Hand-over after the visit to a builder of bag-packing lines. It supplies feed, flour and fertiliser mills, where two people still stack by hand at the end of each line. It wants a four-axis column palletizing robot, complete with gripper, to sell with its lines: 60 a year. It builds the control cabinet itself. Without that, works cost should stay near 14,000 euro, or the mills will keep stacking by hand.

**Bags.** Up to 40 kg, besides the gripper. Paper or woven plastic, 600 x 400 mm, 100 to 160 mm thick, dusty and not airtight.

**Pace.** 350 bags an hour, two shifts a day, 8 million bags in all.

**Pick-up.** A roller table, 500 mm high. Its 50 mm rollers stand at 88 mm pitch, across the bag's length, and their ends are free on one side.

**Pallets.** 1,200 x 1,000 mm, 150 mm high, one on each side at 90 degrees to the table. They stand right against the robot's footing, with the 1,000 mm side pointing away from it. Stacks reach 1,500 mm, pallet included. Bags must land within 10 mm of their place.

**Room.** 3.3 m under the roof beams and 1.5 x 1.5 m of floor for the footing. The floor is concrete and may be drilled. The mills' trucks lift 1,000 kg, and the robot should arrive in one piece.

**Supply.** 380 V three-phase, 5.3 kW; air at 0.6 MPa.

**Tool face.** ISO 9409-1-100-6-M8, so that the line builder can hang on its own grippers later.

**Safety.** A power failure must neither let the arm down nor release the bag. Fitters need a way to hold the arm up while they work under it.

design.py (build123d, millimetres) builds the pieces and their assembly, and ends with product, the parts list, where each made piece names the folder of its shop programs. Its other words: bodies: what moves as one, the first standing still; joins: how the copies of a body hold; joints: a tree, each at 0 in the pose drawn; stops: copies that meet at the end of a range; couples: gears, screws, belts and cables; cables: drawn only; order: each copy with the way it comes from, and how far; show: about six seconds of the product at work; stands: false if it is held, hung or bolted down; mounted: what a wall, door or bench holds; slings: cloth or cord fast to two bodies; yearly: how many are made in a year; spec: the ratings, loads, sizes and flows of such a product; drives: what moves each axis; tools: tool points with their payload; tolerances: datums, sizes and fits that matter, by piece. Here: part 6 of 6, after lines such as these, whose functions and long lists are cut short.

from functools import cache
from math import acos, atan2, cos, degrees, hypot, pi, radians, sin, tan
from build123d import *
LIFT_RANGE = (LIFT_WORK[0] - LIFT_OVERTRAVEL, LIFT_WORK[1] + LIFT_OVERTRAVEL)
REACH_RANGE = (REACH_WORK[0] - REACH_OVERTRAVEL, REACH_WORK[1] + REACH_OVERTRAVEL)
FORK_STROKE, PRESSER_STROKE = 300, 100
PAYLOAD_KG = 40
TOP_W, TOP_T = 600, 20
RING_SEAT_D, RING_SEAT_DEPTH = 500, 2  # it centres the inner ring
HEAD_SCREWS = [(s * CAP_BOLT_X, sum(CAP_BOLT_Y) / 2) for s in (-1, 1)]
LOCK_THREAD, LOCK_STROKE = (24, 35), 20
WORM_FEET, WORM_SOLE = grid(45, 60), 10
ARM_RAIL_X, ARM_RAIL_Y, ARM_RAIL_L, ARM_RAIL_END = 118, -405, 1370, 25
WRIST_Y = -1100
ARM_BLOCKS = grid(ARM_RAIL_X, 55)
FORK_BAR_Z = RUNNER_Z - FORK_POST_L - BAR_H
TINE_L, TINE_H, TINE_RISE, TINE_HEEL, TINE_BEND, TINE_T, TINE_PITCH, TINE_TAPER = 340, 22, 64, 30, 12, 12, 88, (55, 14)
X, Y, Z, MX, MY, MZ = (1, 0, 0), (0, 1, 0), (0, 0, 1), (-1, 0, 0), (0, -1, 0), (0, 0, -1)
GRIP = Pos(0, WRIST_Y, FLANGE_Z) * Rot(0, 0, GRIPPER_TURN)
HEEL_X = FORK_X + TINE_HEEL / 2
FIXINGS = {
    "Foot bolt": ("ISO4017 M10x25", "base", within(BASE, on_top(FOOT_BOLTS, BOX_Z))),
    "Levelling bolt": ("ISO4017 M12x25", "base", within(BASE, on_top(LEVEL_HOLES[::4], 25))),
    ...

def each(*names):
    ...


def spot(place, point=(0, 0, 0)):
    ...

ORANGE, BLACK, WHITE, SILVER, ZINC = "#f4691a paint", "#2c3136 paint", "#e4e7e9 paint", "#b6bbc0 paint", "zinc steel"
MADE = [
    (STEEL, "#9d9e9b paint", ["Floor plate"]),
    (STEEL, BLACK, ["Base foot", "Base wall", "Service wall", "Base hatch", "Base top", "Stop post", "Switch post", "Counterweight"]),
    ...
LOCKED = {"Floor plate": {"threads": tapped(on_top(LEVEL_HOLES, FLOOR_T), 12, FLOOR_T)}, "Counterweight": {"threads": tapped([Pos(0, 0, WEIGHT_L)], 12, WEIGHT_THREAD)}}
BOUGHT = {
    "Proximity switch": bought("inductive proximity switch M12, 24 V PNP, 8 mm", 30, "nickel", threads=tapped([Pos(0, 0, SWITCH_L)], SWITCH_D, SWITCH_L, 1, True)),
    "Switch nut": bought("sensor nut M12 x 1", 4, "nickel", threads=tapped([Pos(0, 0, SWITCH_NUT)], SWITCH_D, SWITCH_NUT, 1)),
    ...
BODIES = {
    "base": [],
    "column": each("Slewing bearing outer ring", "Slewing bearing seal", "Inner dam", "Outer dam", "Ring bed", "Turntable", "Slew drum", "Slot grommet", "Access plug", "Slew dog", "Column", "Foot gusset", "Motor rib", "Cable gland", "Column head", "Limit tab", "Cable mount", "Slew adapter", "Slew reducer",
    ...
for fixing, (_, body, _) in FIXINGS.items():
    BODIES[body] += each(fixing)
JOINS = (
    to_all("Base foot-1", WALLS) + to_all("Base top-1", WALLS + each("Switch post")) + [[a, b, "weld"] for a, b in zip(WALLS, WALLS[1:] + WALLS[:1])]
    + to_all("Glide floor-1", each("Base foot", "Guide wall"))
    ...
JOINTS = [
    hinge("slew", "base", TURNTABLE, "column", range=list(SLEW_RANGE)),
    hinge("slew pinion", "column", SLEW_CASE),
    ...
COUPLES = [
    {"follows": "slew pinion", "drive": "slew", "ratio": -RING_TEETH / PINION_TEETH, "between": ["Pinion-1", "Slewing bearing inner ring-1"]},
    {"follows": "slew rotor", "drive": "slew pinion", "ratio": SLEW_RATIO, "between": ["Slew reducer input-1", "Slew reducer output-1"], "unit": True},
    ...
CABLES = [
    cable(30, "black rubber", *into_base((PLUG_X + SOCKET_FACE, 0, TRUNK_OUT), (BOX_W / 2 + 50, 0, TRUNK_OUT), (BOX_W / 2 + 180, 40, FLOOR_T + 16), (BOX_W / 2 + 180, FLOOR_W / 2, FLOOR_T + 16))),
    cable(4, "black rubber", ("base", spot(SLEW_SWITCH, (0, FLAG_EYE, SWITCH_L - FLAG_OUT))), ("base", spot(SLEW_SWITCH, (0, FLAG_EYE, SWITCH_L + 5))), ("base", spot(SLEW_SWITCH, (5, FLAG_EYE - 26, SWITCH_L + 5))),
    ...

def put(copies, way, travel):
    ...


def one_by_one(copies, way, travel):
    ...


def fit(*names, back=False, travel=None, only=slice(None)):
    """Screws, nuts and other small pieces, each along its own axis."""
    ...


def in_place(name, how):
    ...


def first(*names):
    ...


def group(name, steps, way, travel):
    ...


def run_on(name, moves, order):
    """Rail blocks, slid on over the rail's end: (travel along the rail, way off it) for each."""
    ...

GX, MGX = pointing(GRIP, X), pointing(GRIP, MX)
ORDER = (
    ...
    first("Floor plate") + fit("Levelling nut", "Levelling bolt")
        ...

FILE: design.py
    + group("counterweight", first("Counterweight") + put(["Weight shoe-1"], MZ, 30) + put(["Weight shoe-2"], Z, 30) + fit("Shoe sleeve", "Shoe washer", "Shoe screw", "Weight lock nut") + put(["Chain bolt-2"], Z, 80), Z, 1200)
    + group("lift drive", first("Worm gearbox", "Worm gearbox cap", "Worm gearbox wheel", "Worm gearbox worm") + put(each("Cap plate"), MZ, 30)
            + [{"put": [copy], "path": [[0, 0, rise], [x, 0, 0]]} for name, rise in (("Worm box washer", 1), ("Worm box screw, thread lock", 21)) for copy, (x, _) in zip(each(name), WORM_FEET)]
            + fit("Chain keeper", "Keeper screw") + group("keyed shaft", first("Lift shaft") + put(each("Wheel key"), Z, 20), X, 200) + fit("Sprocket key", travel=12) + put(each("Sprocket"), MX, 90) + put(["End washer-2"], MX, 20)
            + fit("Sprocket screw, thread lock"), Z, 100)
    + fit("Cap bolt", "Cap nut") + [{"put": [copy], "path": [[0, 0, -20], [x, 0, 0]]} for copy, (x, _) in zip(each("Head screw"), HEAD_SCREWS)]
    + put(each("Lift servo", "Lift servo rotor"), Y, 70) + fit("Lift servo screw")
    + group("carriage", first("Carriage plate") + put(each("Chain anchor", "Limit flag"), Y, 30) + fit("Anchor screw", "Flag screw", "Chain lock nut") + put(["Chain bolt-1"], Z, 90) + fit("Chain nut"), MY, 100)
    + fit("Lift block screw") + in_place("Lift chain", "threaded") + put(each("Hand cover"), Z, 20) + fit("Hand cover screw")
    + group("lug", first("Stop lug") + fit("Grease union", "Grease nipple") + put(each("Arm lock", "Arm lock pin"), MX, 50), MX, 40) + fit("Stop lug screw") + put(each("Bellows"), MY, 80) + fit("Bellows top screw, thread lock", "Bellows foot screw")
    + group("arm frame", first("Root plate") + group("backed beam", first("Belt beam") + put(each("Backing plate"), Y, 200), MY, 40) + put(each("Tray beam"), MY, 40)
            + put(each("Arm knee"), MY, 40) + put(each("Inner tie", "Outer tie"), MZ, 100) + put(each("Nose plate"), MY, 40)
            + put(each("Idler plate"), Z, 100) + put(each("Bracket tab"), X, 40)
            + put(each("Arm rail dam"), Z, 40) + put(each("Arm rail"), Z, 40) + fit("Arm rail screw") + in_place("Arm rail bed", "poured"), MY, 100)
    + fit("Root screw", travel=80) + fit("Root dowel") + fit("Earth lug", only=slice(3, 4)) + fit("Arm earth screw", "Reach damper")
    + run_on("Arm rail block", lambda k: [(0, ARM_RAIL_Y + 50 - WRIST_Y - ARM_BLOCKS[k][1], 0), (0, 0, 80)], (0, 2, 1, 3)) + fit("Grease elbow", only=slice(4, 8), travel=15)
    + group("tray", first("Chain tray") + fit("Tray clinch nut"), Z, 40) + fit("Tray screw, thread lock")
    + put(each("Trolley deck"), Z, 60) + fit("Deck screw")
    + group("wrist", first("Wrist plate") + put(each("Wrist reducer", "Wrist reducer output", "Wrist reducer input"), Z, 60) + fit("Wrist reducer screw")
            + put(each("Rotary union", "Rotary union rotor"), Z, 110) + fit("Union screw", "Union set screw")
            + put(each("Trolley cheek"), Z, 40) + fit("Cheek foot screw", "Nipple block", "Nipple block screw"), MZ, 260)
    + fit("Cheek top screw") + put(each("Wrist servo", "Wrist servo rotor"), Z, 100) + fit("Wrist servo screw", travel=130)
    + group("reach drive", first("Reach reducer", "Reach reducer output", "Reach reducer input") + put(each("Drive plate"), MX, 70) + fit("Reach reducer screw") + put(each("Drive pulley"), MX, 60)
            + fit("Pulley set screw") + put(each("Reach servo", "Reach servo rotor"), X, 50) + fit("Reach servo screw"), Z, 220)
    + [{"put": [copy], "path": [[40, 0, 0], [0, 0, -150]]} for copy in each("Drive plate washer", "Drive plate screw")]
    + group("idler", first("Idler pulley") + put(["Idler bearing inner ring-1", "Idler bearing outer ring-1"], X, 20) + put(each("Bearing spacer"), MX, 50)
            + put(["Idler bearing inner ring-2", "Idler bearing outer ring-2"], MX, 20)
            + put(each("Idler axle"), X, 60) + put(each("Axle clip"), MY, 30), MX, 60)
    + fit("Axle washer", "Axle nut") + in_place("Toothed belt", "wound") + put(each("Belt clamp"), Z, 30) + fit("Belt clamp screw", "Belt jack screw")
    + put(each("Valve block"), Z, 60) + fit("Valve screw")
    + group("box", first("Junction box") + put(each("Junction board"), Z, 100) + fit("Board screw", travel=100) + fit("Main gland", "Six-way gland"), Z, 100) + fit("Box screw", travel=100)
    + put(each("Junction box lid", "Junction box seal"), Z, 20) + fit("Lid screw")
    + put(each("Chain horn"), Z, 100) + fit("Horn screw, thread lock")
    + [{"put": each("Arm drag chain"), "path": [[0, 0, 0.5], [0, -270, 0], [0, 0, 200]]}] + fit("Arm drag fixed screw", "Arm drag moving screw")
    + group("pinned flange", first("Tool flange") + fit("Flange dowel", back=True), MZ, 40) + fit("Neck screw")
    + group("gripper frame", first("Gripper plate") + put(each("Frame side"), MZ, 40) + put(each("Frame end"), MZ, 40) + put(each("Ram mount"), MZ, 40) + put(each("Presser hanger"), MZ, 100)
            + put(each("Rail pad"), MZ, 40) + put(each("Fork rail"), MZ, 40) + fit("Fork rail screw", "Frame plug", "Centring ring")
            + group("stripper", first("Stripper head") + put(each("Stripper leg"), MZ, 40) + put(each("Stripper plate"), MGX, 20), GX, 100) + fit("Stripper screw, thread lock"), MZ, 60)
    + fit("Flange screw, thread lock") + put(each("Fork cylinder", "Fork cylinder rod"), MGX, 400) + fit("Fork cylinder screw") + put(each("Floating joint"), GX, 40)
    + put(each("Presser cylinder", "Presser cylinder rods"), MGX, 150) + fit("Presser washer", "Presser cylinder screw") + group("presser foot", first("Presser plate") + put(each("Presser pad"), MZ, 20), MZ, 30) + fit("Presser plate screw")
    + put(each("Vent valve", "Vent valve button"), MZ, 60) + fit("Vent valve screw", travel=70)
    + put(each("Fork rail block")[:2], GX, 260) + put(each("Fork rail block")[2:], GX, 130) + put(each("Rod block"), GX, 50) + fit("Rod nut", travel=20)
    + group("fork", first("Fork bottom bar") + put(each("Fork post"), Z, 40) + put(each("Fork top bar"), Z, 60) + put(each("Fork runner"), Z, 30) + put(each("Fork web"), MGX, 120)
            + put(each("Tine"), MZ, 30) + put(each("Tine arch"), GX, 30) + put(each("Rod lug"), Z, 50) + fit("Bar plug"), MZ, 60)
    + fit("Runner washer", "Runner screw") + put(each("Rod shim"), GX, 40) + fit("Rod block screw, thread lock")
    + fit("Trunking spacer") + one_by_one(each("Lower trunking", "Upper trunking"), X, 60) + fit("Trunking screw") + put(each("Lift drag chain"), X, 80) + fit("Lift drag fixed screw")
    + [{"put": each("Drag bracket"), "path": [[0, 5, 0], [120, 0, 0]]}] + fit("Bracket screw", "Lift drag moving screw")
    + [{"group": "cover", "steps": first("Arm cover") + put(each("Cover nose"), MY, 120) + put(each("Cover ledge"), Y, 30)}, {"put": ["@cover"], "path": [[0, -60, 0], [0, 0, 280]]}] + fit("Cover screw")
)

product = {
    "name": "Column palletizing robot",
    "yearly": 60,
    "pieces": {
        **{name: {"folder": name.lower().replace(" ", "_"), "material": material, "finish": finish, **LOCKED.get(name, {})} for material, finish, names in MADE for name in names},
        **BOUGHT,
        **{name: {"bought": standard, "finish": "steel" if "dowel" in name else "blackened steel" if "rail" in name or name == "Head screw" else ZINC} for name, (standard, _, _) in FIXINGS.items()},
    },
    "bodies": BODIES,
    "joins": JOINS,
    "joints": JOINTS,
    "couples": COUPLES,
    "stops": [
        {"joint": "lift", "at": LIFT_RANGE[0], "between": ["Stop lug-1", "Lift damper-1"]},
        {"joint": "lift", "at": LIFT_RANGE[1], "between": ["Stop lug-1", "Lift damper-2"]},
        *({"joint": "arm lock", "at": at, "between": ["Arm lock pin-1", "Arm lock-1"]} for at in (0, LOCK_STROKE)),
        {"joint": "reach", "at": REACH_RANGE[0], "between": ["Trolley cheek-2", "Reach damper-1"]},
        {"joint": "reach", "at": REACH_RANGE[1], "between": ["Trolley cheek-1", "Reach damper-2"]},
        *({"joint": "fork", "at": at, "between": ["Fork cylinder rod-1", "Fork cylinder-1"]} for at in (0, FORK_STROKE)),
        *({"joint": "presser", "at": at, "between": ["Presser cylinder rods-1", "Presser cylinder-1"]} for at in (0, PRESSER_STROKE)),
    ],
    "slings": [["Lift chain-1", "arm", "counterweight"], ["Bellows-1", "column", "arm"], ["Lift drag chain-1", "column", "arm"], ["Arm drag chain-1", "arm", "trolley"], ["Rotary drag chain-1", "base", "column"]],
    "drives": [
        {"joint": "slew", "by": ["Slew servo-1", "Slew servo rotor-1"], "rated": 840, "peak": 2000, "speed": 80, "brake": True},
        {"joint": "lift", "by": ["Lift servo-1", "Lift servo rotor-1"], "rated": 2500, "peak": 6000, "speed": 800, "brake": True},
        {"joint": "reach", "by": ["Reach servo-1", "Reach servo rotor-1"], "rated": 680, "peak": 1500, "speed": 1000, "brake": True},
        {"joint": "wrist", "by": ["Wrist servo-1", "Wrist servo rotor-1"], "rated": 75, "peak": 150, "speed": 180, "brake": True},
        {"joint": "fork", "by": ["Fork cylinder-1", "Fork cylinder rod-1"], "rated": 410, "peak": 480, "speed": 500},
        {"joint": "presser", "by": ["Presser cylinder-1", "Presser cylinder rods-1"], "rated": 220, "peak": 290, "speed": 300},
    ],
    "tools": [{"on": "Tine-2", "at": spot(GRIP, (HEEL_X - TINE_L + 80, 0, FORK_BAR_Z - TINE_RISE + TINE_H)), "payload_kg": PAYLOAD_KG}],
    "tolerances": {"Base top": {"features": [{"at": [RING_SEAT_D / 2, 0, TOP_T - RING_SEAT_DEPTH / 2], "size": "H8"}]}, "together": [["Carriage plate", "Root plate"]]},
    "cables": CABLES,
    "order": ORDER,
    "stands": False,
    "mounted": ["Floor plate-1"],
    "spec": {"grams": 900000, "size": [None, None, 3000], "volts": 380, "watts": 5300, "mates": [["Tool flange-1", "PCD 100"]]},
    # One cycle: down to the conveyor, fork under the bag, presser on it, up, round and out to the stack, down, fork away, back.
    "show": [
        {"move": {"lift": -350, "presser": PRESSER_STROKE}, "seconds": 0.9},
        {"move": {"fork": FORK_STROKE}, "seconds": 0.6},
        {"move": {"presser": 20}, "seconds": 0.3},
        {"move": {"lift": 600, "slew": 90, "reach": 450, "wrist": -90}, "seconds": 1.8},
        {"move": {"lift": 400}, "seconds": 0.5},
        {"move": {"fork": 0, "presser": PRESSER_STROKE}, "seconds": 0.6},
        {"move": {"lift": 550}, "seconds": 0.3},
        {"move": {"lift": 0, "slew": 0, "reach": 0, "wrist": 0, "presser": 0}, "seconds": 1.5},
    ],
}
